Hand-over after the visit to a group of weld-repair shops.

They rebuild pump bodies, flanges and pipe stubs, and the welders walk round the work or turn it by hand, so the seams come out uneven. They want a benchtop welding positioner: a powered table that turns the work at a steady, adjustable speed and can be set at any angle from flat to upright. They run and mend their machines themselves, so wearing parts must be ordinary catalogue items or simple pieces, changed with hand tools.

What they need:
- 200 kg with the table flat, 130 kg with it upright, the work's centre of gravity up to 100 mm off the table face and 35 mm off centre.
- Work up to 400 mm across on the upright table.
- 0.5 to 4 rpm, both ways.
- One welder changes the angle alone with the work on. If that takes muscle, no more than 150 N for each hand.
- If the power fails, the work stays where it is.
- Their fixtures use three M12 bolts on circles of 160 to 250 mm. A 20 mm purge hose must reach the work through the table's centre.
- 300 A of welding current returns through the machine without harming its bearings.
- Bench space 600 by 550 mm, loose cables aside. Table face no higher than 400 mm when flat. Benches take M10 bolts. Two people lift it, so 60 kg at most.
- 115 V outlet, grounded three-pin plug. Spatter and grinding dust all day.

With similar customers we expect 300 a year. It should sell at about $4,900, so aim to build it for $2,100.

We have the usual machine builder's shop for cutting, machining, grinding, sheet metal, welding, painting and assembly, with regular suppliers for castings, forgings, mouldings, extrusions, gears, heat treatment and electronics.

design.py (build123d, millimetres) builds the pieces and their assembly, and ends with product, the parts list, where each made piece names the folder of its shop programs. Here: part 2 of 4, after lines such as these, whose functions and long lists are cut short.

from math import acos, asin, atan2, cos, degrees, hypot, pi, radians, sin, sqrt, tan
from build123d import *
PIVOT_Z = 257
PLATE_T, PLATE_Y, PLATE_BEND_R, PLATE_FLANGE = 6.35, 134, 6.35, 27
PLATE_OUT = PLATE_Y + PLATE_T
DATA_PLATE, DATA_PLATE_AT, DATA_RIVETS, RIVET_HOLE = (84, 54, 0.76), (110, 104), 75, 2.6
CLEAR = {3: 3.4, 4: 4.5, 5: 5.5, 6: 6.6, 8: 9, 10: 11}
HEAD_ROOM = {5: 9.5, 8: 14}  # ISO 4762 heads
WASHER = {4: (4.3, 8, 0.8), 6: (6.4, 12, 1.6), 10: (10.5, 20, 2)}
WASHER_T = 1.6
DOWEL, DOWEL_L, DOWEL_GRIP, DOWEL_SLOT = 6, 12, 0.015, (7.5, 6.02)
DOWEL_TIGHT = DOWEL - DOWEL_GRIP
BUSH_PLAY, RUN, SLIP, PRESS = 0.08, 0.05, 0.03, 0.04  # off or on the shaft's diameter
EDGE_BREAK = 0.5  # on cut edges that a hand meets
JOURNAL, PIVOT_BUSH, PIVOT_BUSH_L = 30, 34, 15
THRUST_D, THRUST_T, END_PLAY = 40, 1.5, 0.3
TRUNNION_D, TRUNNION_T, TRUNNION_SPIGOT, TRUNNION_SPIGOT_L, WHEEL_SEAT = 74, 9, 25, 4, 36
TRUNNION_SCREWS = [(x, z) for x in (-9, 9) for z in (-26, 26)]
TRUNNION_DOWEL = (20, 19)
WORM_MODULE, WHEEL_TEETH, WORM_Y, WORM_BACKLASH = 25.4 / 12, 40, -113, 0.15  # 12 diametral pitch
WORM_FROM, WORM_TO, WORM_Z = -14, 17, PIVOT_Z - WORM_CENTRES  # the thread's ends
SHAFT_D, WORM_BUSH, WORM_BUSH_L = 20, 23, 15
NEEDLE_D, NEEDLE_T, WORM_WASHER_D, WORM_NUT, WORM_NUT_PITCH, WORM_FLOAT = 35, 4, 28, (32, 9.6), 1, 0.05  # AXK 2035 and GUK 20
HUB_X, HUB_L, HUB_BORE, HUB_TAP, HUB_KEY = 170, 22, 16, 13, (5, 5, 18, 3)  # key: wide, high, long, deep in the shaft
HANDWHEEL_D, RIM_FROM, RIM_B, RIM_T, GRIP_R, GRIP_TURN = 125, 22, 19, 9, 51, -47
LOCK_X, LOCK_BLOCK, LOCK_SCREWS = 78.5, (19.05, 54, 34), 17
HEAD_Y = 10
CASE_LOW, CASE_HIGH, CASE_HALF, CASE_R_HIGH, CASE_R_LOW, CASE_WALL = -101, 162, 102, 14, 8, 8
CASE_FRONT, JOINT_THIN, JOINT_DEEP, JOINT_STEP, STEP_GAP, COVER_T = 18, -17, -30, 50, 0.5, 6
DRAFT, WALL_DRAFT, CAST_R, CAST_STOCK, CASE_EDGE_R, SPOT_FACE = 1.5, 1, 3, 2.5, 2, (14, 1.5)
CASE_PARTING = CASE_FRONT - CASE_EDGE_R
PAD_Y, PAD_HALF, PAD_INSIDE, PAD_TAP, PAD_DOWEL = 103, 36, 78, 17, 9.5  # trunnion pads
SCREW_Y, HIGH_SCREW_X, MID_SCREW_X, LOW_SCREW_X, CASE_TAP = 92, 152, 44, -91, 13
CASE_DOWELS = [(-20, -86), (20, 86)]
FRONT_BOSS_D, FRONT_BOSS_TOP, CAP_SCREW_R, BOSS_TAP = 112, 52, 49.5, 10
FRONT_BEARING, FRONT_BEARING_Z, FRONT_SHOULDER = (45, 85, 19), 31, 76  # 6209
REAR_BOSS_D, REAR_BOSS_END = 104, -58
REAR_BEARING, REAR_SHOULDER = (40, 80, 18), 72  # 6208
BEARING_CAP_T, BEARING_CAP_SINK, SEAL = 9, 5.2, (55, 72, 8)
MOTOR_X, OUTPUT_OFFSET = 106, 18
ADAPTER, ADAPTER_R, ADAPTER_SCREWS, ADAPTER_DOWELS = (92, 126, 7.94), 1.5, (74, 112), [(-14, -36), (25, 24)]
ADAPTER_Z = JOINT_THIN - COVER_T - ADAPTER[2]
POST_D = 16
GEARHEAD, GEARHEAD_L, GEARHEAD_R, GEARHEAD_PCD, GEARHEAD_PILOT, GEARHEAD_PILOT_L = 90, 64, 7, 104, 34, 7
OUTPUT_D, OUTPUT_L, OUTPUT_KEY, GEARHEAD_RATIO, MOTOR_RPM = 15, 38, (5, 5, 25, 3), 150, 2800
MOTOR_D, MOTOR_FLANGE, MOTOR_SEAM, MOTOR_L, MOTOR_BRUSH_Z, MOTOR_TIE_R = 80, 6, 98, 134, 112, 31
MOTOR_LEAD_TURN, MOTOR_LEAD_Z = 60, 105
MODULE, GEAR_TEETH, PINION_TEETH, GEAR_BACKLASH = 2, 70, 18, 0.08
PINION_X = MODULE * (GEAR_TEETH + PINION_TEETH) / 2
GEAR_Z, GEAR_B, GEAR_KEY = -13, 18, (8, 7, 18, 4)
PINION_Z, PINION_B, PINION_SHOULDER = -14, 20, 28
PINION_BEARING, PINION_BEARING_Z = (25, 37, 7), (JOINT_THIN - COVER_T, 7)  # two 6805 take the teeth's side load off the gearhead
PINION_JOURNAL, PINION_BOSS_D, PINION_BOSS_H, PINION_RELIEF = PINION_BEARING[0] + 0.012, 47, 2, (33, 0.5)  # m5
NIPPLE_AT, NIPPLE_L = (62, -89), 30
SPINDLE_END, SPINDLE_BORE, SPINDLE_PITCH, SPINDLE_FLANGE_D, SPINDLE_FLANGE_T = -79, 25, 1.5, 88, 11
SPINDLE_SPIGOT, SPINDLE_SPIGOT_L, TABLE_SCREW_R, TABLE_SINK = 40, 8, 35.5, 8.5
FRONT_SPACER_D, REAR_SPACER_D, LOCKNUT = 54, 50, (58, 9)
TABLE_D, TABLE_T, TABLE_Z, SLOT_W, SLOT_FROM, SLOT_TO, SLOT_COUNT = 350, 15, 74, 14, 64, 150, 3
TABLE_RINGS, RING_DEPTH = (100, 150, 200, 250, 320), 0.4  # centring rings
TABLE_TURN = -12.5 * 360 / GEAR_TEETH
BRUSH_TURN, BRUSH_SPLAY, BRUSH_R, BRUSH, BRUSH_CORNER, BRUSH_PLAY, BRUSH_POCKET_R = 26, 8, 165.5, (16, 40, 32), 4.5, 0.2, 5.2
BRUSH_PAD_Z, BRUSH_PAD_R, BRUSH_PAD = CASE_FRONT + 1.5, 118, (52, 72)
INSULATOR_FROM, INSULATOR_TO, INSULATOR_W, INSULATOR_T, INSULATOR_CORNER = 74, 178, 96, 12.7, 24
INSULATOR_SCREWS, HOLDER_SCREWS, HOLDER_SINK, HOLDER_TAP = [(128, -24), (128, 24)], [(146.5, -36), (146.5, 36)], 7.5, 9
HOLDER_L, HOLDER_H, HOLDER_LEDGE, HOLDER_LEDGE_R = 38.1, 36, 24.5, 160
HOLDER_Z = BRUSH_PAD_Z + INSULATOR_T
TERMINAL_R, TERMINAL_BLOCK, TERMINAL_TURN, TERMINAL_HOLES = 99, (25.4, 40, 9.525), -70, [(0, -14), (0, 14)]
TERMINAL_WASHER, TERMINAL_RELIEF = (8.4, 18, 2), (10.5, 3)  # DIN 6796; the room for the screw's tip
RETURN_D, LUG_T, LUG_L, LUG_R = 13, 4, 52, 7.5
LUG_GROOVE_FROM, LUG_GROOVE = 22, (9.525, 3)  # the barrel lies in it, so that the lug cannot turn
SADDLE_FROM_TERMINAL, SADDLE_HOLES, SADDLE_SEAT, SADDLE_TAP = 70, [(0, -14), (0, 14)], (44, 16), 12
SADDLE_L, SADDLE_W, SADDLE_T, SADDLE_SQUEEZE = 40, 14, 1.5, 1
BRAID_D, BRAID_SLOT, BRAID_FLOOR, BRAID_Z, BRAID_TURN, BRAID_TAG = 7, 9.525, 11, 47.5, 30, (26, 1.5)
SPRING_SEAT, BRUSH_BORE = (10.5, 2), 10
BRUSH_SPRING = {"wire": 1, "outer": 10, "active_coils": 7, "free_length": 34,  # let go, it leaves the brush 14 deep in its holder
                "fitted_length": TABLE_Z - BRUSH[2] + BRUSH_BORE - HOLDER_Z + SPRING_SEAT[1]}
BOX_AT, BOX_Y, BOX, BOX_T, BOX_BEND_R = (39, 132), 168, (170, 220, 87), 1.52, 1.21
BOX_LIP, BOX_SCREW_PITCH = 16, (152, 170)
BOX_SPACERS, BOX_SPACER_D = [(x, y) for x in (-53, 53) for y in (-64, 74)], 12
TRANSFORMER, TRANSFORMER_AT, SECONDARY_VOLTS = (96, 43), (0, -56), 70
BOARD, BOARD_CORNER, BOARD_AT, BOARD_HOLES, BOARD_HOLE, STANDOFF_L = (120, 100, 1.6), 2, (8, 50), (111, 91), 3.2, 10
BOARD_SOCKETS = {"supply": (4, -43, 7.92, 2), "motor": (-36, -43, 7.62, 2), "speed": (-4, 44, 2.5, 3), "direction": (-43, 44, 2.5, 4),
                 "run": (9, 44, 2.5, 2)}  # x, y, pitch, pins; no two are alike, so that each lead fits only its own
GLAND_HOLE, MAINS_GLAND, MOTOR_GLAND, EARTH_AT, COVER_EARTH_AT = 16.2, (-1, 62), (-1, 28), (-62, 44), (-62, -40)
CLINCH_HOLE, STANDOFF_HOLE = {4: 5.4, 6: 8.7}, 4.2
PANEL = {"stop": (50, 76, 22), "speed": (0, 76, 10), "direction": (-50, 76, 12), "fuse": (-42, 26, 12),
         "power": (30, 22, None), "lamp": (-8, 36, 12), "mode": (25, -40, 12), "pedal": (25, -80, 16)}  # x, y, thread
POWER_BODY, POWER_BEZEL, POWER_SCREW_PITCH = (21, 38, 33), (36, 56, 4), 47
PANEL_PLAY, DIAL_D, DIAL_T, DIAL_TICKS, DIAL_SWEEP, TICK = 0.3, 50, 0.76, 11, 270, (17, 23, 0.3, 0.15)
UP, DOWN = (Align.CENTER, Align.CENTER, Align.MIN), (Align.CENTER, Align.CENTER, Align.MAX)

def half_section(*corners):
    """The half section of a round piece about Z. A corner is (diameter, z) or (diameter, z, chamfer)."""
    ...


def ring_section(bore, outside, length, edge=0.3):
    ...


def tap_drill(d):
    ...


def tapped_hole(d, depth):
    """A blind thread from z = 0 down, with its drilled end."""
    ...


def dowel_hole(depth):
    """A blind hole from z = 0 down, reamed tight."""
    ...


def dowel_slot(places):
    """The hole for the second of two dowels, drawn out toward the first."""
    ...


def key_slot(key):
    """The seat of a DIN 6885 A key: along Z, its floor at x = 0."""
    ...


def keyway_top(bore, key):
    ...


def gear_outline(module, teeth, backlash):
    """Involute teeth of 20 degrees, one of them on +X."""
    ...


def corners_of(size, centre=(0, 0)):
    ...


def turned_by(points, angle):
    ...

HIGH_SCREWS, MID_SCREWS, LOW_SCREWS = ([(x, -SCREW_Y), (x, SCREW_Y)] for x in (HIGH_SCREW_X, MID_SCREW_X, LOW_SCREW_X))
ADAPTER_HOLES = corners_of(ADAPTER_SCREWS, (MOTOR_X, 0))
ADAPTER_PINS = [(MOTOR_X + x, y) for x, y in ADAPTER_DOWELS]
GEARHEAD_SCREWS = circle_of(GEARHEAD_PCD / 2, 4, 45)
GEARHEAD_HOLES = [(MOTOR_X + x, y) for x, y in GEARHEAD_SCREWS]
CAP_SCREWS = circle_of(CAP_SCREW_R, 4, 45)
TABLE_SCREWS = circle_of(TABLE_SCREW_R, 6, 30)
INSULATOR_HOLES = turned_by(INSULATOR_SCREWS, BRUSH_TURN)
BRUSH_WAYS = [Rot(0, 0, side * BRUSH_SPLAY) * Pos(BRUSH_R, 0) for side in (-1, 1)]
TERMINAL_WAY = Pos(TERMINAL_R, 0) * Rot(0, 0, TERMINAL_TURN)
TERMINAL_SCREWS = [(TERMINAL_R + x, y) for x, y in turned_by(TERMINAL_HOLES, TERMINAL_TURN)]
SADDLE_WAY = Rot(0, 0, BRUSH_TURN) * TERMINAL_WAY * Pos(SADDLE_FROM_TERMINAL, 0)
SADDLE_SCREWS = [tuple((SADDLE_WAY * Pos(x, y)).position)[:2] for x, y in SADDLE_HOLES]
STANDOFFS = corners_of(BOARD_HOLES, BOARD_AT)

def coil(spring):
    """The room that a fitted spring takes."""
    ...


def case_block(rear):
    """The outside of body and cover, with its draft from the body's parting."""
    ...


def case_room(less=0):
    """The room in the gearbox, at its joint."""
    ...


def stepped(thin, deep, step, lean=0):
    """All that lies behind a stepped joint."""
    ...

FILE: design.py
def gearbox_casting(stock=0):
    """The body with stock on the faces that are machined."""
    floor, start = CASE_FRONT - CASE_WALL, JOINT_DEEP - stock
    slope = tan(radians(DRAFT))
    with BuildPart() as part:
        add(case_block(start))
        with BuildPart(mode=Mode.SUBTRACT) as room:
            loft([Pos(0, 0, start) * case_room(), Pos(0, 0, floor) * case_room(slope * (floor - start))], ruled=True)
            fillet(room.edges().group_by(Axis.Z)[-1], CAST_R)
        with Locations(*[(x, y, floor) for x, y in ADAPTER_HOLES if x < MOTOR_X]):  # posts for the adapter's screws
            Cone(POST_D / 2, POST_D / 2 + slope * (floor - start), floor - start, align=DOWN)
        fillet(part.edges().filter_by(GeomType.CIRCLE).filter_by(lambda e: e.is_closed and e.radius > POST_D / 2 + 0.1), CAST_R)
        with Locations((PINION_X, 0, floor)):  # round the pinion's bearing
            Cone(PINION_BOSS_D / 2, PINION_BOSS_D / 2 + PINION_BOSS_H, PINION_BOSS_H, align=DOWN)
        fillet(part.edges().filter_by(GeomType.CIRCLE).filter_by(lambda e: e.is_closed and e.radius > PINION_BOSS_D / 2 + 0.1), CAST_R)
        top = FRONT_BOSS_TOP + stock
        with Locations((0, 0, CASE_FRONT)):
            Cone(FRONT_BOSS_D / 2 + slope * (top - CASE_FRONT), FRONT_BOSS_D / 2, top - CASE_FRONT, align=UP)
        fillet(part.edges().filter_by(GeomType.CIRCLE).filter_by(lambda e: e.radius > FRONT_BOSS_D / 2 + 0.1), CAST_R)
        with BuildSketch(Plane.XY.offset(CASE_FRONT)):  # the seat of the brush gear
            with Locations(Rotation(0, 0, BRUSH_TURN)):
                with Locations((BRUSH_PAD_R, 0)):
                    RectangleRounded(*BRUSH_PAD, 8)
        extrude(amount=BRUSH_PAD_Z - CASE_FRONT + CAST_STOCK, taper=5)
        fillet(part.edges(Select.LAST).group_by(Axis.Z)[0], CASE_EDGE_R)
        if not stock:
            with Locations((*turned_by([(BRUSH_PAD_R, 0)], BRUSH_TURN)[0], BRUSH_PAD_Z)):
                Box(BRUSH_PAD[0] + 10, BRUSH_PAD[1] + 10, CAST_STOCK + 1, rotation=(0, 0, BRUSH_TURN), align=UP, mode=Mode.SUBTRACT)
        with BuildSketch(Plane.XY.offset(CASE_FRONT)):  # the seat of the welding return's saddle
            with Locations(SADDLE_WAY):
                SlotOverall(*SADDLE_SEAT, rotation=90)
        extrude(amount=HOLDER_Z - CASE_FRONT + stock, taper=2 * DRAFT)
        fillet(part.edges(Select.LAST).group_by(Axis.Z)[0], CASE_EDGE_R)
        for side in (-1, 1):  # trunnion pads
            with BuildSketch(Plane.XY.offset(CASE_PARTING)) as pad:
                with Locations(Location((0, side * (PAD_Y + CAST_STOCK - 4)), 90 - 90 * side)):
                    Trapezoid(2 * (PAD_HALF + 8), 8, 40)
            extrude(pad.sketch, CASE_PARTING - start, dir=(0, 0, -1), taper=WALL_DRAFT)
            extrude(pad.sketch, CASE_EDGE_R, dir=(0, 0, 1))
        if not stock:
            Box(4 * CASE_HIGH, 2 * PAD_Y, 4 * FRONT_BOSS_TOP, mode=Mode.INTERSECT)
        add(stepped(JOINT_THIN - stock, start, JOINT_STEP + stock, stock / 4), mode=Mode.SUBTRACT)
    return part.part


def on_pad(side, rear, up):
    return Location((up, side * PAD_Y, -rear), (-90 * side, 0, 0))


PINION_BOSS_Z, PINION_SEAT_Z = CASE_FRONT - CASE_WALL - PINION_BOSS_H, PINION_BEARING_Z[1] + PINION_BEARING[2] + END_PLAY


def make_gearbox_body():
    _, bearing, _ = FRONT_BEARING
    with BuildPart() as part:
        add(gearbox_casting())
        revolve(half_section((0, 0), (FRONT_SHOULDER, 0), (FRONT_SHOULDER, FRONT_BEARING_Z), (bearing, FRONT_BEARING_Z), (bearing, FRONT_BOSS_TOP - 1),
                             (bearing + 2, FRONT_BOSS_TOP), (0, FRONT_BOSS_TOP)), Axis.Z, mode=Mode.SUBTRACT)
        with Locations(*[(x, y, FRONT_BOSS_TOP) for x, y in CAP_SCREWS]):
            add(tapped_hole(5, BOSS_TAP), mode=Mode.SUBTRACT)
        seat, (relief, deeper) = PINION_BEARING[1], PINION_RELIEF
        pocket = half_section((0, PINION_BOSS_Z), (seat + 1, PINION_BOSS_Z), (seat, PINION_BOSS_Z + 0.5), (seat, PINION_SEAT_Z), (relief, PINION_SEAT_Z),
                              (relief, PINION_SEAT_Z + deeper), (0, PINION_SEAT_Z + deeper))
        revolve(Pos(PINION_X, 0) * pocket, Axis((PINION_X, 0, 0), (0, 0, 1)), mode=Mode.SUBTRACT)
        with Locations(*[(x, y, CASE_FRONT) for x, y in INSULATOR_HOLES]):
            Hole(6 / 2, CASE_WALL + 0.1)
        with Locations(*[(x, y, HOLDER_Z) for x, y in SADDLE_SCREWS]):
            add(tapped_hole(5, SADDLE_TAP), mode=Mode.SUBTRACT)
        with Locations((*NIPPLE_AT, CASE_FRONT)):
            CounterBoreHole(6 / 2, SPOT_FACE[0] / 2, SPOT_FACE[1], CASE_WALL + CAST_R)
        with Locations(*HIGH_SCREWS, *LOW_SCREWS):  # drilled through, they also hold the casting on the mill
            Hole(tap_drill(6) / 2)
        for z, places, hole in ((JOINT_THIN, HIGH_SCREWS, tapped_hole(6, CASE_TAP)), (JOINT_THIN, ADAPTER_HOLES, tapped_hole(6, CASE_TAP)),
                                (JOINT_DEEP, MID_SCREWS + LOW_SCREWS, tapped_hole(6, CASE_TAP)), (JOINT_DEEP, CASE_DOWELS, dowel_hole(DOWEL_L - COVER_T + 0.5))):
            with Locations(*[Location((x, y, z), (180, 0, 0)) for x, y in places]):
                add(hole, mode=Mode.SUBTRACT)
        for side in (-1, 1):
            recess = half_section((0, 0), (TRUNNION_SPIGOT + 1, 0), (TRUNNION_SPIGOT, -0.5), (TRUNNION_SPIGOT, -TRUNNION_SPIGOT_L - 1), (0, -TRUNNION_SPIGOT_L - 1))
            revolve(on_pad(side, 0, 0) * recess, Axis.Y, mode=Mode.SUBTRACT)
            with Locations(*[on_pad(side, *place) for place in TRUNNION_SCREWS]):
                add(tapped_hole(8, PAD_TAP), mode=Mode.SUBTRACT)
            with Locations(on_pad(side, *TRUNNION_DOWEL)):
                add(dowel_hole(PAD_DOWEL), mode=Mode.SUBTRACT)
    return part.part


def cover_casting(stock=0):
    """The cover with stock on the faces that are machined."""
    thin, deep, step = JOINT_THIN - COVER_T, JOINT_DEEP - COVER_T, JOINT_STEP + STEP_GAP
    end = REAR_BOSS_END - stock
    with BuildPart() as part:
        add(case_block(deep))
        add(stepped(thin - stock, deep, step + COVER_T + stock, stock / 4), mode=Mode.SUBTRACT)
        add(stepped(JOINT_THIN + stock, JOINT_DEEP + stock, step - stock - stock / 4, stock / 4), mode=Mode.INTERSECT)
        with Locations((0, 0, deep)):
            Cone(REAR_BOSS_D / 2, REAR_BOSS_D / 2 + tan(radians(DRAFT)) * (deep - end), deep - end, align=DOWN)
        fillet(part.edges().filter_by(GeomType.CIRCLE).filter_by(lambda e: e.radius > REAR_BOSS_D / 2 + 0.1), CAST_R)
    return part.part


REAR_SHOULDER_Z = REAR_BOSS_END + REAR_BEARING[2] + 1


def rear_face(cover, z):
    return cover.faces().filter_by(Plane.XY).filter_by_position(Axis.Z, z - 0.1, z + 0.1)[0]


def make_gearbox_cover():
    _, bearing, _ = REAR_BEARING
    with BuildPart() as part:
        add(cover_casting())
        boss, deep, thin = (rear_face(part, z).outer_wire().edges() for z in (REAR_BOSS_END, JOINT_DEEP - COVER_T, JOINT_THIN - COVER_T))
        chamfer([*boss, *deep, *thin.sort_by(Axis.X)[1:]], EDGE_BREAK)
        revolve(half_section((0, REAR_BOSS_END), (bearing + 5, REAR_BOSS_END), (bearing, REAR_BOSS_END + 2.5), (bearing, REAR_SHOULDER_Z),
                             (REAR_SHOULDER, REAR_SHOULDER_Z), (REAR_SHOULDER, 0), (0, 0)), Axis.Z, mode=Mode.SUBTRACT)
        for d, places in ((CLEAR[6], HIGH_SCREWS + MID_SCREWS + LOW_SCREWS + ADAPTER_HOLES + GEARHEAD_HOLES), (DOWEL, CASE_DOWELS[:1]), (DOWEL_TIGHT, ADAPTER_PINS)):
            with Locations(*places):
                Hole(d / 2)
        extrude(dowel_slot(CASE_DOWELS), JOINT_DEEP - COVER_T, mode=Mode.SUBTRACT)
        with Locations(*[(x, y, JOINT_DEEP - COVER_T) for x, y in MID_SCREWS + LOW_SCREWS]):
            Hole(SPOT_FACE[0] / 2, SPOT_FACE[1])
        with Locations((PINION_X, 0, JOINT_THIN)):  # it leads the cover on to the pinion's bearing
            CounterSinkHole(PINION_BEARING[1] / 2, PINION_BEARING[1] / 2 + 0.5, 2 * COVER_T, 90)
    return part.part


def make_adapter_plate():
    """About the motor's axis, z = 0 under the gearhead."""
    with BuildPart() as part:
        with BuildSketch():
            RectangleRounded(*ADAPTER[:2], ADAPTER_R)
        extrude(amount=ADAPTER[2])
        for d, places in ((CLEAR[6], corners_of(ADAPTER_SCREWS)), (6, GEARHEAD_SCREWS), (DOWEL, ADAPTER_DOWELS[:1])):
            with Locations(*places):
                Hole(d / 2)
        extrude(dowel_slot(ADAPTER_DOWELS), ADAPTER[2], mode=Mode.SUBTRACT)
        with Locations(Location((-OUTPUT_OFFSET, 0, 0), (180, 0, 0))):
            CounterSinkHole(GEARHEAD_PILOT / 2, GEARHEAD_PILOT / 2 + 0.5, counter_sink_angle=90)
    return part.part


def make_grease_nipple():
    """The long pattern, with the cone head of DIN 71412; z = 0 on its seat."""
    head = NIPPLE_L - 7
    with BuildPart() as part:
        revolve(half_section((2, -6), (6, -6, 0.6), (6, head), (4.5, head + 1.5), (4.5, head + 3), (6.5, head + 4), (6.5, head + 4.7), (4, NIPPLE_L), (2, NIPPLE_L)), Axis.Z)
        with BuildSketch():
            RegularPolygon(7 / 2, 6, major_radius=False)
            Circle(2 / 2, mode=Mode.SUBTRACT)
        extrude(amount=head)
        with Locations((0, 0, NIPPLE_L - 1)):
            Sphere(1.2)
    return part.part


BEARING_CAP_PILOT = FRONT_BOSS_TOP - FRONT_BEARING_Z - FRONT_BEARING[2] - 0.1


def make_bearing_cap():
    pilot, seal_floor = FRONT_BEARING[1] - 0.1, BEARING_CAP_T - SEAL[2]
    with BuildPart() as part:
        revolve(half_section((SEAL[1] - 4, -BEARING_CAP_PILOT), (pilot, -BEARING_CAP_PILOT, 0.5), (pilot, 0), (FRONT_BOSS_D, 0, 0.5), (FRONT_BOSS_D, BEARING_CAP_T, 0.5),
                             (SEAL[1], BEARING_CAP_T, 0.8), (SEAL[1], seal_floor), (SEAL[1] - 4, seal_floor)), Axis.Z)
        with Locations(*[(x, y, BEARING_CAP_T) for x, y in CAP_SCREWS]):
            CounterBoreHole(CLEAR[5] / 2, HEAD_ROOM[5] / 2, BEARING_CAP_SINK)
    return part.part


# ================================================================ spindle and table
SPINDLE_SHOULDER = FRONT_BEARING_Z + FRONT_BEARING[2]
SPINDLE_THREAD_TO = REAR_BOSS_END + 3


def make_spindle():
    front, rear, spigot = FRONT_BEARING[0], REAR_BEARING[0], SPINDLE_SPIGOT - SLIP
    nose, flange, step = TABLE_Z + SPINDLE_SPIGOT_L, TABLE_Z - SPINDLE_FLANGE_T, GEAR_Z + GEAR_B + 2
    with BuildPart() as part:
        revolve(half_section((SPINDLE_BORE, SPINDLE_END, 2), (rear, SPINDLE_END, 1.2), (rear, step), (front, step, 1), (front, SPINDLE_SHOULDER),
                             (SEAL[0], SPINDLE_SHOULDER, 0.8), (SEAL[0], flange), (SPINDLE_FLANGE_D, flange, 0.5), (SPINDLE_FLANGE_D, TABLE_Z, 0.5),
                             (spigot, TABLE_Z), (spigot, nose, 1), (SPINDLE_BORE, nose, 1)), Axis.Z)
        with Locations(*TABLE_SCREWS):
            Hole(8 / 2)
        with Locations((rear / 2 - GEAR_KEY[3], 0, GEAR_Z + GEAR_B / 2)):
            add(key_slot(GEAR_KEY), mode=Mode.SUBTRACT)
    return part.part


def ring(bore, outside, length, edge=0.3):
    with BuildPart() as part:
        revolve(ring_section(bore, outside, length, edge), Axis.Z)
    return part.part


def make_front_spacer():
    return ring(FRONT_BEARING[0] + 0.2, FRONT_SPACER_D, FRONT_BEARING_Z - GEAR_Z - GEAR_B, 0.5)


def make_rear_spacer():
    return ring(REAR_BEARING[0] + 0.2, REAR_SPACER_D, GEAR_Z - REAR_BOSS_END - REAR_BEARING[2], 0.5)


def keyed_bore(bore, key, start, end):
    with BuildPart() as part:
        revolve(half_section((0, start), (bore + 1, start), (bore, start + 0.5), (bore, end - 0.5), (bore + 1, end), (0, end)), Axis.Z)
        with Locations((0, 0, start)):
            Box(keyway_top(round(bore), key), key[0], end - start, align=(Align.MIN, Align.CENTER, Align.MIN))
    return part.part


GEAR_BORE, PINION_BORE = REAR_BEARING[0] + SLIP, OUTPUT_D + SLIP  # the gear slides over the rear bearing's seat


def make_spindle_gear():
    with BuildPart() as part:
        extrude(gear_outline(MODULE, GEAR_TEETH, GEAR_BACKLASH), GEAR_B, dir=(0, 0, 1))
        add(keyed_bore(GEAR_BORE, GEAR_KEY, 0, GEAR_B), mode=Mode.SUBTRACT)
    return part.part


PINION_FROM, PINION_TO = PINION_BEARING_Z[0], PINION_BEARING_Z[1] + PINION_BEARING[2]


def pinion_blank(rim, bore, stock=0):
    """The pinion before its teeth, with stock on the journals for grinding; z as in the head."""
    journal, edge, rear, front, top = PINION_JOURNAL + stock, 0.5 + stock / 2, PINION_FROM + PINION_BEARING[2], PINION_BEARING_Z[1], PINION_Z + PINION_B
    lead_in = 0.5 + (PINION_BORE - bore) / 2
    return half_section((bore, PINION_FROM, lead_in), (journal, PINION_FROM, edge), (journal, rear), (PINION_SHOULDER, rear), (PINION_SHOULDER, PINION_Z), (rim, PINION_Z),
                        (rim, top), (PINION_SHOULDER, top), (PINION_SHOULDER, front), (journal, front), (journal, PINION_TO, edge), (bore, PINION_TO, lead_in))


def make_pinion():  # it runs in its own bearings, and the gearhead's shaft slides into it
    with BuildPart() as part:
        extrude(Pos(0, 0, PINION_Z) * gear_outline(MODULE, PINION_TEETH, GEAR_BACKLASH), PINION_B, dir=(0, 0, 1))
        revolve(pinion_blank(PINION_SHOULDER + 1, PINION_BORE), Axis.Z)
        add(keyed_bore(PINION_BORE, OUTPUT_KEY, PINION_FROM, PINION_TO), mode=Mode.SUBTRACT)
    return part.part


def table_slots():  # for M12 clamp bolts
    with BuildSketch() as slots:
        with PolarLocations((SLOT_FROM + SLOT_TO) / 2, SLOT_COUNT):
            SlotOverall(SLOT_TO - SLOT_FROM, SLOT_W)
    return slots.sketch


def make_table():
    with BuildPart() as part:
        revolve(half_section((SPINDLE_SPIGOT, 0, 1), (TABLE_D, 0, 0.8), (TABLE_D, TABLE_T, 0.8), (SPINDLE_SPIGOT, TABLE_T, 1)), Axis.Z)
        extrude(table_slots(), TABLE_T, mode=Mode.SUBTRACT)
        chamfer(part.edges(Select.LAST).filter_by(Plane.XY), EDGE_BREAK)
        for d in TABLE_RINGS:
            revolve(half_section((d - 2 * RING_DEPTH, TABLE_T), (d, TABLE_T - RING_DEPTH), (d + 2 * RING_DEPTH, TABLE_T)), Axis.Z, mode=Mode.SUBTRACT)
        with Locations(*[(x, y, TABLE_T) for x, y in TABLE_SCREWS]):
            CounterBoreHole(CLEAR[8] / 2, HEAD_ROOM[8] / 2, TABLE_SINK)
            CounterSinkHole(HEAD_ROOM[8] / 2, HEAD_ROOM[8] / 2 + EDGE_BREAK, TABLE_SINK, 90)
    return part.part


# ================================================================ welding return
def make_brush_insulator():
    with BuildPart() as part:
        with BuildSketch() as outline:
            with Locations(((INSULATOR_FROM + INSULATOR_TO) / 2, 0)):
                Rectangle(INSULATOR_TO - INSULATOR_FROM, INSULATOR_W)
            chamfer(outline.vertices().group_by(Axis.X)[0], INSULATOR_CORNER)
        extrude(amount=INSULATOR_T)
        with Locations(*INSULATOR_SCREWS):  # reached through a slot of the table, so that the brush gear comes out as one
            Hole(CLEAR[6] / 2)
        with Locations(*[Location((x, y, 0), (180, 0, 0)) for x, y in HOLDER_SCREWS + TERMINAL_SCREWS]):  # heads sunk clear of the gearbox
            CounterBoreHole(CLEAR[5] / 2, HEAD_ROOM[5] / 2, HOLDER_SINK)
        with Locations(*[place * Pos(0, 0, INSULATOR_T) for place in BRUSH_WAYS]):
            Hole(SPRING_SEAT[0] / 2, SPRING_SEAT[1])
        with Locations((TERMINAL_R, 0, INSULATOR_T)):
            Hole(TERMINAL_RELIEF[0] / 2, TERMINAL_RELIEF[1])
        with BuildSketch(Plane.XY.offset(INSULATOR_T)):
            with Locations(TERMINAL_WAY * Pos(LUG_GROOVE_FROM + LUG_L / 2, 0)):
                SlotCenterToCenter(LUG_L, LUG_GROOVE[0])
        extrude(amount=-LUG_GROOVE[1], mode=Mode.SUBTRACT)
    return part.part


def brush_way():
    with BuildSketch() as way:
        RectangleRounded(BRUSH[0] + BRUSH_PLAY, BRUSH[1] + BRUSH_PLAY, BRUSH_POCKET_R)
    return way.sketch


def make_brush_holder():
    with BuildPart() as part:
        with Locations((INSULATOR_TO, 0)):
            Box(HOLDER_L, INSULATOR_W, HOLDER_H, align=(Align.MAX, Align.CENTER, Align.MIN))
        with Locations((0, 0, HOLDER_LEDGE)):
            Cylinder(HOLDER_LEDGE_R, HOLDER_H, align=UP, mode=Mode.SUBTRACT)
        for place in BRUSH_WAYS:
            extrude(place * brush_way(), HOLDER_H, mode=Mode.SUBTRACT)
            with Locations(place * Pos(0, 0, BRAID_FLOOR)):  # the way out for the braid
                Box(HOLDER_L, BRAID_SLOT, HOLDER_H, align=(Align.MAX, Align.CENTER, Align.MIN), mode=Mode.SUBTRACT)
        with Locations(*[Location((x, y, 0), (180, 0, 0)) for x, y in HOLDER_SCREWS]):
            add(tapped_hole(5, HOLDER_TAP), mode=Mode.SUBTRACT)
    return part.part


def make_terminal_block():
    with BuildPart() as part:
        Box(*TERMINAL_BLOCK, align=UP)
        Hole(8 / 2)
        with Locations(*TERMINAL_HOLES):
            Hole(5 / 2)
    return part.part


def make_terminal_washer():  # pressed flat
    return ring(*TERMINAL_WASHER, 0.1)


def make_cable_saddle():
    """The cable runs along X; z = 0 on the seat."""
    crown = RETURN_D / 2 - SADDLE_SQUEEZE
    with BuildPart() as part:
        with BuildSketch(Plane.YZ):
            SlotCenterToCenter(2 * crown, RETURN_D + 2 * SADDLE_T, rotation=90)
            Rectangle(SADDLE_L, 2 * SADDLE_T)
            SlotCenterToCenter(2 * crown, RETURN_D, rotation=90, mode=Mode.SUBTRACT)
        extrude(amount=SADDLE_W / 2, both=True)
        split(bisect_by=Plane.XY)
        for y, z, radius in ((RETURN_D / 2 + SADDLE_T, SADDLE_T, SADDLE_T), (RETURN_D / 2, 0, 2 * SADDLE_T)):
            fillet([part.edges().sort_by_distance((0, side * y, z))[0] for side in (-1, 1)], radius)
        with Locations(*SADDLE_HOLES):
            Hole(CLEAR[5] / 2)
    return part.part


def make_ground_brush():
    with BuildPart() as part:
        Box(*BRUSH, align=UP)
        chamfer(part.edges().filter_by(Axis.Z), BRUSH_CORNER)
        chamfer(part.edges().group_by(Axis.Z)[0], 1)
        Hole(SPRING_SEAT[0] / 2, BRUSH_BORE)
    return part.part


def make_braid_tag():
    long, thick = BRAID_TAG
    with BuildPart() as part:
        with BuildSketch():
            Circle(9)
            Rectangle(long, BRAID_D + 2, align=(Align.MIN, Align.CENTER))
            Circle(8.4 / 2, mode=Mode.SUBTRACT)
        extrude(amount=thick)
        with Locations((long, 0)):
            Box(10, BRAID_D + 2, BRAID_D + 1, align=(Align.MAX, Align.CENTER, Align.MIN))
    return part.part


def make_brush_spring():
    return coil(BRUSH_SPRING)


def cable_lug(hole):
    """A tubular lug for 50 mm2: its palm on z = 0, its barrel along +X."""
    with BuildPart() as part:
        with BuildSketch():
            Circle(11)
            Rectangle(14, 22, align=(Align.MIN, Align.CENTER))
        extrude(amount=LUG_T)
        with BuildSketch(Plane.YZ.offset(14)):
            with Locations((0, LUG_T / 2)):
                Rectangle(22, LUG_T)
        with BuildSketch(Plane.YZ.offset(26)):
            with Locations((0, LUG_R)):
                Circle(LUG_R)
        loft()
        with Locations(Location((26, 0, LUG_R), (0, 90, 0))):
            Cylinder(LUG_R, LUG_L - 26, align=UP)
        Hole(hole / 2)
    return part.part


def make_brush_lug():
    return cable_lug(8.4)


def make_ground_lug():
    return cable_lug(13)


# ================================================================ gearmotor: z = 0 at the gearhead's mounting face, or at the motor's
def make_gearhead():
    with BuildPart() as part:
        with BuildSketch():
            RectangleRounded(GEARHEAD, GEARHEAD, GEARHEAD_R)
        extrude(amount=-GEARHEAD_L)
        with Locations((-OUTPUT_OFFSET, 0)):
            Cylinder((GEARHEAD_PILOT - SLIP) / 2, GEARHEAD_PILOT_L, align=UP)
        with BuildSketch(Plane.XY.offset(-14)):  # the room of the gear train
            RectangleRounded(GEARHEAD - 8, GEARHEAD - 8, 28)
        extrude(amount=-(GEARHEAD_L - 22), mode=Mode.SUBTRACT)
        with Locations((-OUTPUT_OFFSET, 0)):
            Hole(OUTPUT_D / 2 + 0.03, 20)
        with Locations((0, 0, -GEARHEAD_L)):
            Hole(7, 10)
        with Locations(*GEARHEAD_SCREWS):
            Hole(CLEAR[6] / 2)
    return part.part


OUTPUT_KEY_Z = GEARHEAD_PILOT_L + 1 + OUTPUT_KEY[2] / 2


def make_gearhead_shaft():
    shaft = OUTPUT_D - SLIP
    with BuildPart() as part:
        revolve(half_section((0, -34), (42, -34), (42, -14.1), (shaft, -14.1), (shaft, OUTPUT_L, 0.5), (0, OUTPUT_L)), Axis.Z)
        with Locations((OUTPUT_D / 2 - OUTPUT_KEY[3], 0, OUTPUT_KEY_Z)):
            add(key_slot(OUTPUT_KEY), mode=Mode.SUBTRACT)
    return part.part


def make_motor():
    with BuildPart() as part:
        with BuildSketch():
            RectangleRounded(GEARHEAD, GEARHEAD, GEARHEAD_R)
            with Locations(*GEARHEAD_SCREWS):
                Circle(CLEAR[6] / 2, mode=Mode.SUBTRACT)
        extrude(amount=-MOTOR_FLANGE)
        chamfer(part.faces().sort_by(Axis.Z)[-1].outer_wire().edges(), 0.4)
        revolve(half_section((0, -MOTOR_FLANGE), (MOTOR_D + 3, -MOTOR_FLANGE), (MOTOR_D + 3, -MOTOR_FLANGE - 3, 0.8), (MOTOR_D, -MOTOR_FLANGE - 3),
                             (MOTOR_D, -MOTOR_SEAM + 0.5), (MOTOR_D - 1, -MOTOR_SEAM), (MOTOR_D, -MOTOR_SEAM - 0.5), (MOTOR_D, -MOTOR_L), (0, -MOTOR_L)), Axis.Z)
        fillet(part.edges().group_by(Axis.Z)[0], 2.5)
        with BuildSketch(Plane.XZ):  # brush bosses
            with Locations((0, -MOTOR_BRUSH_Z)):
                Circle(11)
                Rectangle(22, MOTOR_BRUSH_Z - MOTOR_SEAM - 1, align=(Align.CENTER, Align.MIN))
        extrude(amount=MOTOR_D / 2 + 3, both=True)
        revolve(half_section((0, 1), (10.06, 1), (10.06, -12), (72, -12), (72, -22), (52, -22), (52, -84), (72, -84), (72, -MOTOR_SEAM), (56, -MOTOR_SEAM),
                             (56, -122), (10.06, -122), (10.06, -130), (0, -130)), Axis.Z, mode=Mode.SUBTRACT)  # magnets and bearing seats
        with Locations(*[Location((0, side * (MOTOR_D / 2 + 3), -MOTOR_BRUSH_Z), (90, 0, 0)) for side in (-1, 1)]):
            Hole(8, 5)
        with Locations(*[(side * MOTOR_TIE_R, 0, -MOTOR_L) for side in (-1, 1)]):
            Hole(4.5, 3)
    return part.part


def make_armature():
    with BuildPart() as part:
        revolve(half_section((0, GEARHEAD_L - 34.3), (10, GEARHEAD_L - 34.3, 0.5), (10, -12.1), (16, -12.1), (16, -15), (44, -15, 3), (44, -24), (51, -24), (51, -82), (44, -82),
                             (44, -96, 4), (16, -96), (16, -102), (28, -102), (28, -120), (16, -120), (16, -121.9), (10, -121.9), (10, -129), (0, -129)), Axis.Z)
    return part.part


def make_motor_brush_cap():
    with BuildPart() as part:
        revolve(half_section((0, -5), (16, -5), (16, -0.5), (12, -0.5), (12, 0.5, 0.4), (0, 0.5)), Axis.Z)
        with Locations((0, 0, 0.5)):
            Box(12, 1.6, 3, rotation=(0, 0, 30), mode=Mode.SUBTRACT)
    return part.part


def make_motor_tie_screw():
    with BuildPart() as part:
        revolve(half_section((0, 0), (7.5, 0), (7.5, 2.6, 1), (0, 2.6)), Axis.Z)
        with Locations((0, 0, 2.6), Location((0, 0, 2.6), (0, 0, 90))):
            Box(3.6, 0.9, 3, mode=Mode.SUBTRACT)
    return part.part


LEAD_ELBOW_R, LEAD_SPOUT = MOTOR_D / 2 + 7, 10


def make_motor_lead_elbow():
    """About the motor's axis; the lead leaves along +Y."""
    with BuildPart() as part:
        with Locations((LEAD_ELBOW_R, 0, 0)):
            Sphere(7.5)
            Cylinder(7, 10, rotation=(0, -90, 0), align=UP)
            Cylinder(6.5, LEAD_SPOUT, rotation=(-90, 0, 0), align=UP)
        Cylinder(MOTOR_D / 2, 30, mode=Mode.SUBTRACT)
    return part.part


# ================================================================ bearings, keys and fasteners
def make_inner_ring(bearing, edge):
    bore, outside, width = bearing
    return ring(bore, bore + 0.315 * (outside - bore), width, edge)


def make_sealed_outer_ring(bearing, edge):
    bore, outside, width = bearing
    lip, land = bore + 0.315 * (outside - bore) + 0.1, outside - 0.3 * (outside - bore)
    with BuildPart() as part:
        revolve(half_section((lip, edge), (land, edge), (land, 0), (outside, 0, edge), (outside, width, edge), (land, width), (land, width - edge), (lip, width - edge)), Axis.Z)
    return part.part


BALL_TRACK, BALL_R = (REAR_BEARING[0] + REAR_BEARING[1]) / 4, 0.15 * (REAR_BEARING[1] - REAR_BEARING[0])


def make_rear_bearing_inner_ring():
    """With its nine balls and their cage."""
    bore, outside, width = REAR_BEARING
    with BuildPart() as part:
        revolve(ring_section(bore, bore + 0.29 * (outside - bore), width, 1), Axis.Z)
        with Locations((0, 0, width / 2)):
            with PolarLocations(BALL_TRACK, 9, 12):
                Sphere(BALL_R)
        revolve(Pos(0, 0, width / 2 - 1.2) * ring_section(2 * BALL_TRACK - 4, 2 * BALL_TRACK + 4, 2.4), Axis.Z)
    return part.part


def make_rear_bearing_outer_ring():
    bore, outside, width = REAR_BEARING
    with BuildPart() as part:
        revolve(ring_section(outside - 0.29 * (outside - bore), outside, width, 1), Axis.Z)
        with Locations((0, 0, width / 2)):
            Torus(BALL_TRACK, BALL_R + 0.03, mode=Mode.SUBTRACT)
    return part.part


def make_shaft_seal():
    shaft, outside, width = SEAL
    with BuildPart() as part:
        revolve(half_section((outside - 4, 0), (outside, 0, 0.5), (outside, width), (shaft + 2, width), (shaft, 3), (shaft + 2, 1), (shaft + 5, 2),
                             (shaft + 5, width - 2), (outside - 4, width - 2)), Axis.Z)
    return part.part


def make_locknut(d, size):
    outside, width = size
    with BuildPart() as part:
        revolve(half_section((d, 0), (0.86 * outside, 0), (outside, 0.04 * outside), (outside, width, 0.5), (d, width)), Axis.Z)
        with PolarLocations(outside / 2, 4, 20):
            Box(0.09 * outside, 0.11 * outside, 2 * width, mode=Mode.SUBTRACT)
    return part.part


def make_pivot_bush():
    return ring(JOURNAL, PIVOT_BUSH + PRESS, PIVOT_BUSH_L, 0.5)


def make_worm_bush():
    return ring(SHAFT_D, WORM_BUSH + PRESS, WORM_BUSH_L)

def make_pivot_thrust_washer():
    return ring(JOURNAL + 0.2, THRUST_D, THRUST_T, 0.1)


def make_worm_thrust_washer():
    return ring(SHAFT_D + 0.2, WORM_WASHER_D, THRUST_T, 0.1)


def make_worm_thrust_bearing():
    with BuildPart() as part:
        revolve(half_section((SHAFT_D + 0.1, 0), (NEEDLE_D, 0), (NEEDLE_D, 1), (NEEDLE_D - 1, 1), (NEEDLE_D - 1, NEEDLE_T - 1), (NEEDLE_D, NEEDLE_T - 1),
                             (NEEDLE_D, NEEDLE_T), (SHAFT_D + 0.1, NEEDLE_T)), Axis.Z)
    return part.part


def make_hub_washer():
    return ring(6.4, 20, WASHER_T, 0.1)


def make_washer(d):
    with BuildPart() as part:
        with BuildSketch():
            Circle(WASHER[d][1] / 2)
            Circle(WASHER[d][0] / 2, mode=Mode.SUBTRACT)
        extrude(amount=WASHER[d][2])
    return part.part


def make_dowel(length):
    with BuildPart() as part:
        revolve(half_section((0, 0), (DOWEL, 0, DOWEL / 10), (DOWEL, length, DOWEL / 10), (0, length)), Axis.Z)
    return part.part


def screw(head, key, top):
    """A screw from its half section, with a hexagon socket of that key."""
    with BuildPart() as part:
        revolve(half_section(*head), Axis.Z)
        with BuildSketch(Plane.XY.offset(top)):
            RegularPolygon(key / 2, 6, major_radius=False)
        extrude(amount=-0.65 * key, mode=Mode.SUBTRACT)
    return part.part


def shank(d, length):
    return [(0, -length), (d, -length, min(0.6, 0.12 * d))]


def make_cap_screw(d, length):
    head, key = {5: (8.5, 4), 6: (10, 5), 8: (13, 6), 10: (16, 8)}[d]
    return screw([*shank(d, length), (d, 0), (head, 0), (head, d, d / 12), (0, d)], key, d)


def make_button_screw(length):
    return screw([*shank(8, length), (8, 0), (14, 0), (14, 0.7), (12.6, 2.2), (10, 3.6), (7.4, 4.4), (0, 4.4)], 5, 4.4)


def make_set_screw():
    return screw([*shank(4, 5), (4, 0), (0, 0)], 2, 0)


def make_pan_screw(d, length):
    head, high = {3: (5.6, 2.4), 4: (8, 3.1)}[d]
    with BuildPart() as part:
        revolve(half_section(*shank(d, length), (d, 0), (head, 0), (head, 0.45 * high), (0.6 * head, high), (0, high)), Axis.Z)
        with Locations((0, 0, high), Location((0, 0, high), (0, 0, 90))):
            Box(0.5 * head, 0.2 * d, high, mode=Mode.SUBTRACT)
    return part.part


def make_nut(d, flats, high):
    with BuildPart() as part:
        with BuildSketch():
            RegularPolygon(flats / 2, 6, major_radius=False)
            Circle(d / 2, mode=Mode.SUBTRACT)
        extrude(amount=high)
    return part.part


RIVET_GRIP = PLATE_T + DATA_PLATE[2]


def make_rivet():
    with BuildPart() as part:
        revolve(half_section((0, 1.5), (2.8, 1.1), (4.4, 0), (2.5, 0), (2.5, -RIVET_GRIP), (4.4, -RIVET_GRIP), (2.8, -RIVET_GRIP - 1.1), (0, -RIVET_GRIP - 1.5)), Axis.Z)
    return part.part


# ================================================================ control box
def channel(width, height):
    """A U of sheet: its back on y = 0, its legs toward +y."""
    with BuildSketch() as section:
        with Locations((0, height)):
            RectangleRounded(width, 2 * height, BOX_BEND_R + BOX_T)
            RectangleRounded(width - 2 * BOX_T, 2 * (height - BOX_T), BOX_BEND_R, mode=Mode.SUBTRACT)
        Rectangle(width, height, align=(Align.CENTER, Align.MIN), mode=Mode.INTERSECT)
    return section.sketch


BOX_END_H, BOX_END_W = BOX[2] - BOX_T, BOX[1] - 2 * (BOX_BEND_R + BOX_T)
BOX_SCREWS = corners_of(BOX_SCREW_PITCH)
GLANDS = [Location((-BOX[0] / 2, y, z), (0, -90, 0)) for y, z in (MAINS_GLAND, MOTOR_GLAND)]
POWER_SCREWS = [(PANEL["power"][0], PANEL["power"][1] + side * POWER_SCREW_PITCH / 2) for side in (-1, 1)]
BACK_HOLES = ((CLEAR[5], BOX_SPACERS), (STANDOFF_HOLE, STANDOFFS), (CLEAR[4], [EARTH_AT]), (CLINCH_HOLE[6], [TRANSFORMER_AT]))


def make_box_base():
    """The back and both ends, whose lips take the cover's screws."""
    with BuildPart() as part:
        with BuildSketch(Plane.XZ):
            with Locations((0, BOX_END_H / 2)):
                RectangleRounded(BOX[0], BOX_END_H, BOX_BEND_R + BOX_T)
                RectangleRounded(BOX[0] - 2 * BOX_T, BOX_END_H - 2 * BOX_T, BOX_BEND_R, mode=Mode.SUBTRACT)
            with Locations((0, BOX_END_H)):
                Rectangle(BOX[0] - 2 * BOX_LIP, BOX_END_H, mode=Mode.SUBTRACT)
        extrude(amount=BOX_END_W / 2, both=True)
        for d, places in (*BACK_HOLES, (CLINCH_HOLE[4], [(x, y, BOX_END_H) for x, y in BOX_SCREWS]), (GLAND_HOLE, GLANDS)):
            with Locations(*places):
                Hole(d / 2, 3 * BOX_T)
    return part.part


def panel_holes():
    with BuildSketch() as holes:
        for d, places in ((CLEAR[5], BOX_SCREWS), (CLEAR[4], [COVER_EARTH_AT]), (CLEAR[3], POWER_SCREWS),
                          *[(d + PANEL_PLAY, [(x, y)]) for x, y, d in PANEL.values() if d]):
            with Locations(*places):
                Circle(d / 2)
        with Locations(PANEL["power"][:2]):
            Rectangle(POWER_BODY[0] + 2 * PANEL_PLAY, POWER_BODY[1] + 2 * PANEL_PLAY)
    return holes.sketch


def make_box_cover():
    """The panel, with the box's top and bottom."""
    with BuildPart() as part:
        extrude(Plane((0, 0, BOX[2]), x_dir=(0, 1, 0), z_dir=(-1, 0, 0)) * channel(BOX[1], BOX[2]), BOX[0] / 2, both=True)
        extrude(panel_holes(), BOX[2], dir=(0, 0, 1), mode=Mode.SUBTRACT)
    return part.part


def make_box_spacer():
    return ring(CLEAR[5], BOX_SPACER_D, BOX_Y - PLATE_OUT)


TICK_ANGLES = [90 - DIAL_SWEEP / 2 + DIAL_SWEEP * k / (DIAL_TICKS - 1) for k in range(DIAL_TICKS)]


def make_speed_dial():
    start, end, deep, wide = TICK
    with BuildPart() as part:
        with BuildSketch():
            Circle(DIAL_D / 2)
            Circle((PANEL["speed"][2] + PANEL_PLAY) / 2, mode=Mode.SUBTRACT)
        extrude(amount=DIAL_T)
        with BuildSketch(Plane.XY.offset(DIAL_T)):
            with PolarLocations((start + end) / 2, DIAL_TICKS, TICK_ANGLES[0], DIAL_SWEEP, endpoint=True):
                Rectangle(end - start, wide)
        extrude(amount=-deep, mode=Mode.SUBTRACT)
    return part.part


def make_drive_board():
    with BuildPart() as part:
        with BuildSketch():
            RectangleRounded(*BOARD[:2], BOARD_CORNER)
            with Locations(*corners_of(BOARD_HOLES)):
                Circle(BOARD_HOLE / 2, mode=Mode.SUBTRACT)
        extrude(amount=BOARD[2])
    return part.part


def make_standoff():
    return ring(3, STANDOFF_HOLE, STANDOFF_L, 0.05)


def make_clinch_nut(d):
    body, high = {4: (7.9, 2), 6: (11, 4)}[d]
    with BuildPart() as part:
        revolve(half_section((d, -0.9), (CLINCH_HOLE[d], -0.9), (CLINCH_HOLE[d], 0), (body, 0), (body, high), (d, high)), Axis.Z)
    return part.part


def make_transformer():
    """A toroid with a potted centre, on its pad."""
    with BuildPart() as part:
        Cylinder(TRANSFORMER[0] / 2, TRANSFORMER[1], align=UP)
        fillet(part.edges().filter_by(GeomType.CIRCLE), 8)
        Hole(CLEAR[6] / 2)
    return part.part


def make_earth_ring_terminal():
    with BuildPart() as part:
        with BuildSketch():
            Circle(4.5)
            Rectangle(4, 10, align=(Align.CENTER, Align.MAX))
            Circle(4.3 / 2, mode=Mode.SUBTRACT)
        extrude(amount=0.8)
        with Locations(Location((0, -8, 2), (90, 0, 0))):
            Cylinder(2, 8, align=UP)
    return part.part


def make_cable_gland():
    with BuildPart() as part:
        revolve(half_section((0, -8), (16, -8), (16, 0), (15.2, 0), (15.2, 19), (20, 19), (20, 20), (15.2, 25), (0, 25)), Axis.Z)
        for start, high in ((0, 3.5), (5.5, 13.5)):
            with BuildSketch(Plane.XY.offset(start)):
                RegularPolygon(19 / 2, 6, major_radius=False)
            extrude(amount=high)
        Hole(10 / 2)
    return part.part


TAG_L = 7
TOGGLE_TAGS, TOGGLE_BACK = [(x, y) for x in (-5, 5) for y in (-10, 0, 10)], -BOX_T - 19
POWER_TAGS, POWER_BACK = [(x, y) for y in (12, -12) for x in (6, -6)], -BOX_T - POWER_BODY[2]  # live and neutral, in and out
POT_TAGS, POT_BACK = [(x, -8) for x in (-6, 0, 6)], -BOX_T - 11
PAIR_TAGS, FUSE_BACK, LAMP_BACK, SOCKET_BACK, STOP_BACK = [(-3, 0), (3, 0)], -28, -22, -10, -30


def tags(places, back):
    with BuildPart() as part:
        with Locations(*[(x, y, back) for x, y in places]):
            Box(1, 3, TAG_L, align=DOWN)
    return part.part


def make_toggle_switch():
    with BuildPart() as part:
        with Locations((0, 0, -BOX_T)):
            Box(18, 29, -BOX_T - TOGGLE_BACK, align=DOWN)
        revolve(half_section((0, -BOX_T), (12, -BOX_T), (12, 9), (4, 9), (6, 26, 1.5), (0, 26)), Axis.Z)
        add(tags(TOGGLE_TAGS, TOGGLE_BACK))
    return part.part


def make_power_switch():
    with BuildPart() as part:
        with BuildSketch():
            RectangleRounded(*POWER_BEZEL[:2], 3)
            with GridLocations(0, POWER_SCREW_PITCH, 1, 2):
                Circle(CLEAR[4] / 2, mode=Mode.SUBTRACT)
        extrude(amount=POWER_BEZEL[2])
        with BuildSketch():  # start and stop
            with GridLocations(0, 18, 1, 2):
                RectangleRounded(20, 16, 2)
        extrude(amount=POWER_BEZEL[2] + 6)
        Box(*POWER_BODY[:2], -POWER_BACK, align=DOWN)
        add(tags(POWER_TAGS, POWER_BACK))
    return part.part


def make_speed_potentiometer():
    with BuildPart() as part:
        revolve(half_section((0, POT_BACK), (24, POT_BACK, 1), (24, -BOX_T), (10, -BOX_T), (10, 7), (6.05, 7), (6.05, POT_BACK + 7), (16.2, POT_BACK + 7),
                             (16.2, POT_BACK + 2), (0, POT_BACK + 2)), Axis.Z)
        add(tags(POT_TAGS, POT_BACK))
    return part.part


def make_potentiometer_shaft():
    with BuildPart() as part:
        revolve(half_section((0, POT_BACK + 2.05), (16, POT_BACK + 2.05), (16, POT_BACK + 6.95), (6, POT_BACK + 6.95), (6, 18, 0.5), (0, 18)), Axis.Z)
    return part.part


KNOB_SCREW = Location((0, 0, 13), (90, 0, 0))


def make_speed_knob():
    with BuildPart() as part:
        revolve(half_section((19, 2), (31, 2), (31, 4), (24, 7), (22, 21, 1), (0, 21), (0, 18), (6, 18), (6, 8), (19, 8)), Axis.Z)
        with Locations(KNOB_SCREW):
            Cylinder(4 / 2, 20, align=UP, mode=Mode.SUBTRACT)
        with Locations((0, 12, 2)):
            Box(2, 8, 16, align=UP)
    return part.part


def panel_part(outline, back):
    with BuildPart() as part:
        revolve(half_section((0, back), *outline), Axis.Z)
        add(tags(PAIR_TAGS, back))
    return part.part


def make_fuse_holder():
    return panel_part([(10.5, FUSE_BACK), (10.5, -10), (12, -10), (12, 0), (16, 0), (16, 3), (13, 3), (12, 12, 1), (0, 12)], FUSE_BACK)


def make_power_lamp():
    return panel_part([(10.5, LAMP_BACK), (10.5, -10), (12, -10), (12, 0), (15, 0), (15, 2), (11, 2), (10, 6, 2), (0, 6)], LAMP_BACK)


def make_pedal_socket():
    return panel_part([(16, SOCKET_BACK), (16, 0), (19, 0), (19, 2), (16, 2), (16, 8), (13, 8), (13, 0), (0, 0)], SOCKET_BACK)


def make_stop_button():
    return panel_part([(20, STOP_BACK), (20, -12), (22, -12), (22, 0), (29, 0), (29, 8), (20, 8), (20, 16), (38, 16), (38, 21), (28, 26), (0, 27)], STOP_BACK)


PLUG_L = 50


def make_mains_plug():
    """NEMA 5-15P; the cord enters at z = 0."""
    with BuildPart() as part:
        revolve(half_section((0, 0), *[(d, z + k * 4) for k in range(4) for d, z in ((13, 0), (13, 2.5), (10, 2.5), (10, 4))], (0, 16)), Axis.Z)
        for z, wide, high in ((16, 15, 14), (30, 22, 20), (PLUG_L, 26, 24)):
            with BuildSketch(Plane.XY.offset(z)):
                RectangleRounded(wide, high, 6)
        loft()
        with Locations((-6.35, -4, PLUG_L), (6.35, -4, PLUG_L)):
            Box(1.5, 6.35, 17, align=UP)
        with Locations((0, 7.9, PLUG_L)):
            Cylinder(4.75 / 2, 20, align=UP)
    return part.part


CONNECTOR_L = 42


def make_motor_connector():
    """Plug and socket, latched."""
    with BuildPart() as part:
        Box(15, 10, CONNECTOR_L, align=UP)
        with Locations((0, 0, 14)):
            Box(19, 13, 22, align=UP)
        chamfer(part.edges().filter_by(Axis.Z), 1.5)
        with Locations((0, 7, 8)):
            Box(6, 4, 14, align=UP)
    return part.part


CONDUIT_D, CONDUIT_BORE, CONDUIT_PITCH, CONDUIT_RIBS = 10, 7.6, 2, 27


def make_motor_conduit():
    """The corrugated sleeve on the lead, where it lies still behind the connector."""
    root, long = CONDUIT_D - 1.6, CONDUIT_PITCH * CONDUIT_RIBS
    ribs = [(d, CONDUIT_PITCH * (k + share)) for k in range(CONDUIT_RIBS) for d, share in ((root, 0), (CONDUIT_D, 0.1), (CONDUIT_D, 0.55), (root, 0.65))]
    with BuildPart() as part:
        revolve(half_section((CONDUIT_BORE, 0), *ribs, (root, long), (CONDUIT_BORE, long)), Axis.Z)
    return part.part


# ================================================================ places
HEAD = Location((0, HEAD_Y, PIVOT_Z), (0, -90, 0))  # table upright
SPINDLE = HEAD * Rot(0, 0, TABLE_TURN)
GEARMOTOR = HEAD * Pos(MOTOR_X, 0, ADAPTER_Z)
MOTOR = GEARMOTOR * Pos(0, 0, -GEARHEAD_L)
OUTPUT = HEAD * Pos(PINION_X, 0, 0)
BRUSH_GEAR = HEAD * Rot(0, 0, BRUSH_TURN)
BRUSHES = [BRUSH_GEAR * place for place in BRUSH_WAYS]
TERMINAL = BRUSH_GEAR * TERMINAL_WAY * Pos(0, 0, HOLDER_Z + TERMINAL_BLOCK[2])
BRUSH_LUG = TERMINAL * Location((0, 0, LUG_T), (180, 0, 0))  # its barrel toward the gearbox, away from the clamp bolts
SADDLE = HEAD * SADDLE_WAY * Pos(0, 0, HOLDER_Z)
BRAID_ENDS = [TERMINAL * Pos(0, 0, LUG_T + z) * Rot(0, 0, side * BRAID_TURN - TERMINAL_TURN) for side, z in ((-1, BRAID_TAG[1]), (1, 0))]
LEAD_ELBOW = MOTOR * Pos(0, 0, -MOTOR_LEAD_Z) * Rot(0, 0, MOTOR_LEAD_TURN)
WORM = Plane((0, WORM_Y, WORM_Z), x_dir=(0, 1, 0), z_dir=(1, 0, 0)).location
LOCK = Plane((0, WORM_Y, PIVOT_Z), x_dir=(0, 1, 0), z_dir=(1, 0, 0)).location
SHOE = Pos(LOCK_X, WORM_Y, WORM_Z)
HANDWHEEL = WORM * Pos(0, 0, HUB_X) * Rot(0, 0, GRIP_TURN)
FLIP = Rot(180, 0, 0)


def near(x, z, y):
    """On the near side, y from the middle, facing out."""
    return Plane((x, -y, z), x_dir=(1, 0, 0), z_dir=(0, -1, 0)).location


def far(x, z, y):
    return Plane((x, y, z), x_dir=(-1, 0, 0), z_dir=(0, 1, 0)).location


def behind(places, z):
    """On the back of the head, facing the motor's end."""
    return [HEAD * Pos(x, y, z) * FLIP for x, y in places]


CONTROLS = far(*BOX_AT, BOX_Y)


def panel(name, z=0):
    return CONTROLS * Pos(*PANEL[name][:2], BOX[2] + z)


PLUG = Plane((317, 78, 37.9), x_dir=(32, 29, 0), z_dir=(29, -32, -23)).location
GROUND_LUG = Pos(409, 130, 0) * Rot(0, 0, 165)
CONNECTOR = Plane((146, 68, 213), x_dir=(-1, 3, 0), z_dir=(33, 11, -29)).location
CONDUIT = Plane((186, 84, 178), z_dir=(29, 42, 0)).location
TIE = Plane((225, 131, 237), x_dir=(3, 21, -2), z_dir=(13, -3.3, -15.15)).location


def at(place, x=0, y=0, z=0):
    return [round(value, 2) for value in (place * Pos(x, y, z)).position]


def way(place, x=0, y=0, z=0):
    return [round(value, 4) for value in (place * Pos(x, y, z)).position - place.position]


# ================================================================ cables
WIRE_D, WIRE_R, CRIMP_Z = 1.8, 6, {name: 12.5 if name == "motor" else 6 for name in BOARD_SOCKETS}


def cable(d, finish, *runs):
    """A run is a body and its points; a point is a place, or a place and the cable's direction there."""
    marks = [(body, *(point if len(point) == 2 else (point, None))) for body, points in runs for point in points]
    through = []
    for k, (body, place, direction) in enumerate(marks):
        if direction is None:
            before, after = Vector(place) - Vector(marks[k - 1][1]), Vector(marks[k + 1][1]) - Vector(place)
            direction = before.normalized() * after.length + after.normalized() * before.length
        through.append([body, list(place), [round(value, 4) for value in Vector(direction).normalized()]])
    return {"d": d, "finish": finish, "through": through}


def wire(colour, *corners):
    """A wire in the control box, with round corners."""
    corners = [Vector(corner) for corner in corners]
    legs = [(b - a).normalized() for a, b in zip(corners, corners[1:])]
    marks = [(corners[0], legs[0])]
    for corner, before, after in zip(corners[1:], legs, legs[1:]):
        back = WIRE_R * tan(radians(before.get_angle(after) / 2))
        marks += [(corner - before * back, before), (corner + after * back, after)]
    marks.append((corners[-1], legs[-1]))
    return cable(WIRE_D, f"{colour} plastic", ("frame", [(at(CONTROLS, *place), way(CONTROLS, *direction)) for place, direction in marks]))


def tag(name, k):
    """The tip of a panel part's solder tag, in the control box."""
    places, back = {"stop": (PAIR_TAGS, STOP_BACK), "fuse": (PAIR_TAGS, FUSE_BACK), "lamp": (PAIR_TAGS, LAMP_BACK), "pedal": (PAIR_TAGS, SOCKET_BACK),
                    "speed": (POT_TAGS, POT_BACK), "power": (POWER_TAGS, POWER_BACK)}.get(name, (TOGGLE_TAGS, TOGGLE_BACK))
    return PANEL[name][0] + places[k][0], PANEL[name][1] + places[k][1], BOX[2] + back - TAG_L


def pin(socket, k):
    x, y, pitch, count = BOARD_SOCKETS[socket]
    return BOARD_AT[0] + x + (k - (count - 1) / 2) * pitch, BOARD_AT[1] + y, STANDOFF_L + BOARD[2] + CRIMP_Z[socket]


def under(end, level):
    return end[0], end[1], level


def link(colour, start, end, level):
    return wire(colour, start, under(start, level), under(end, level), end)
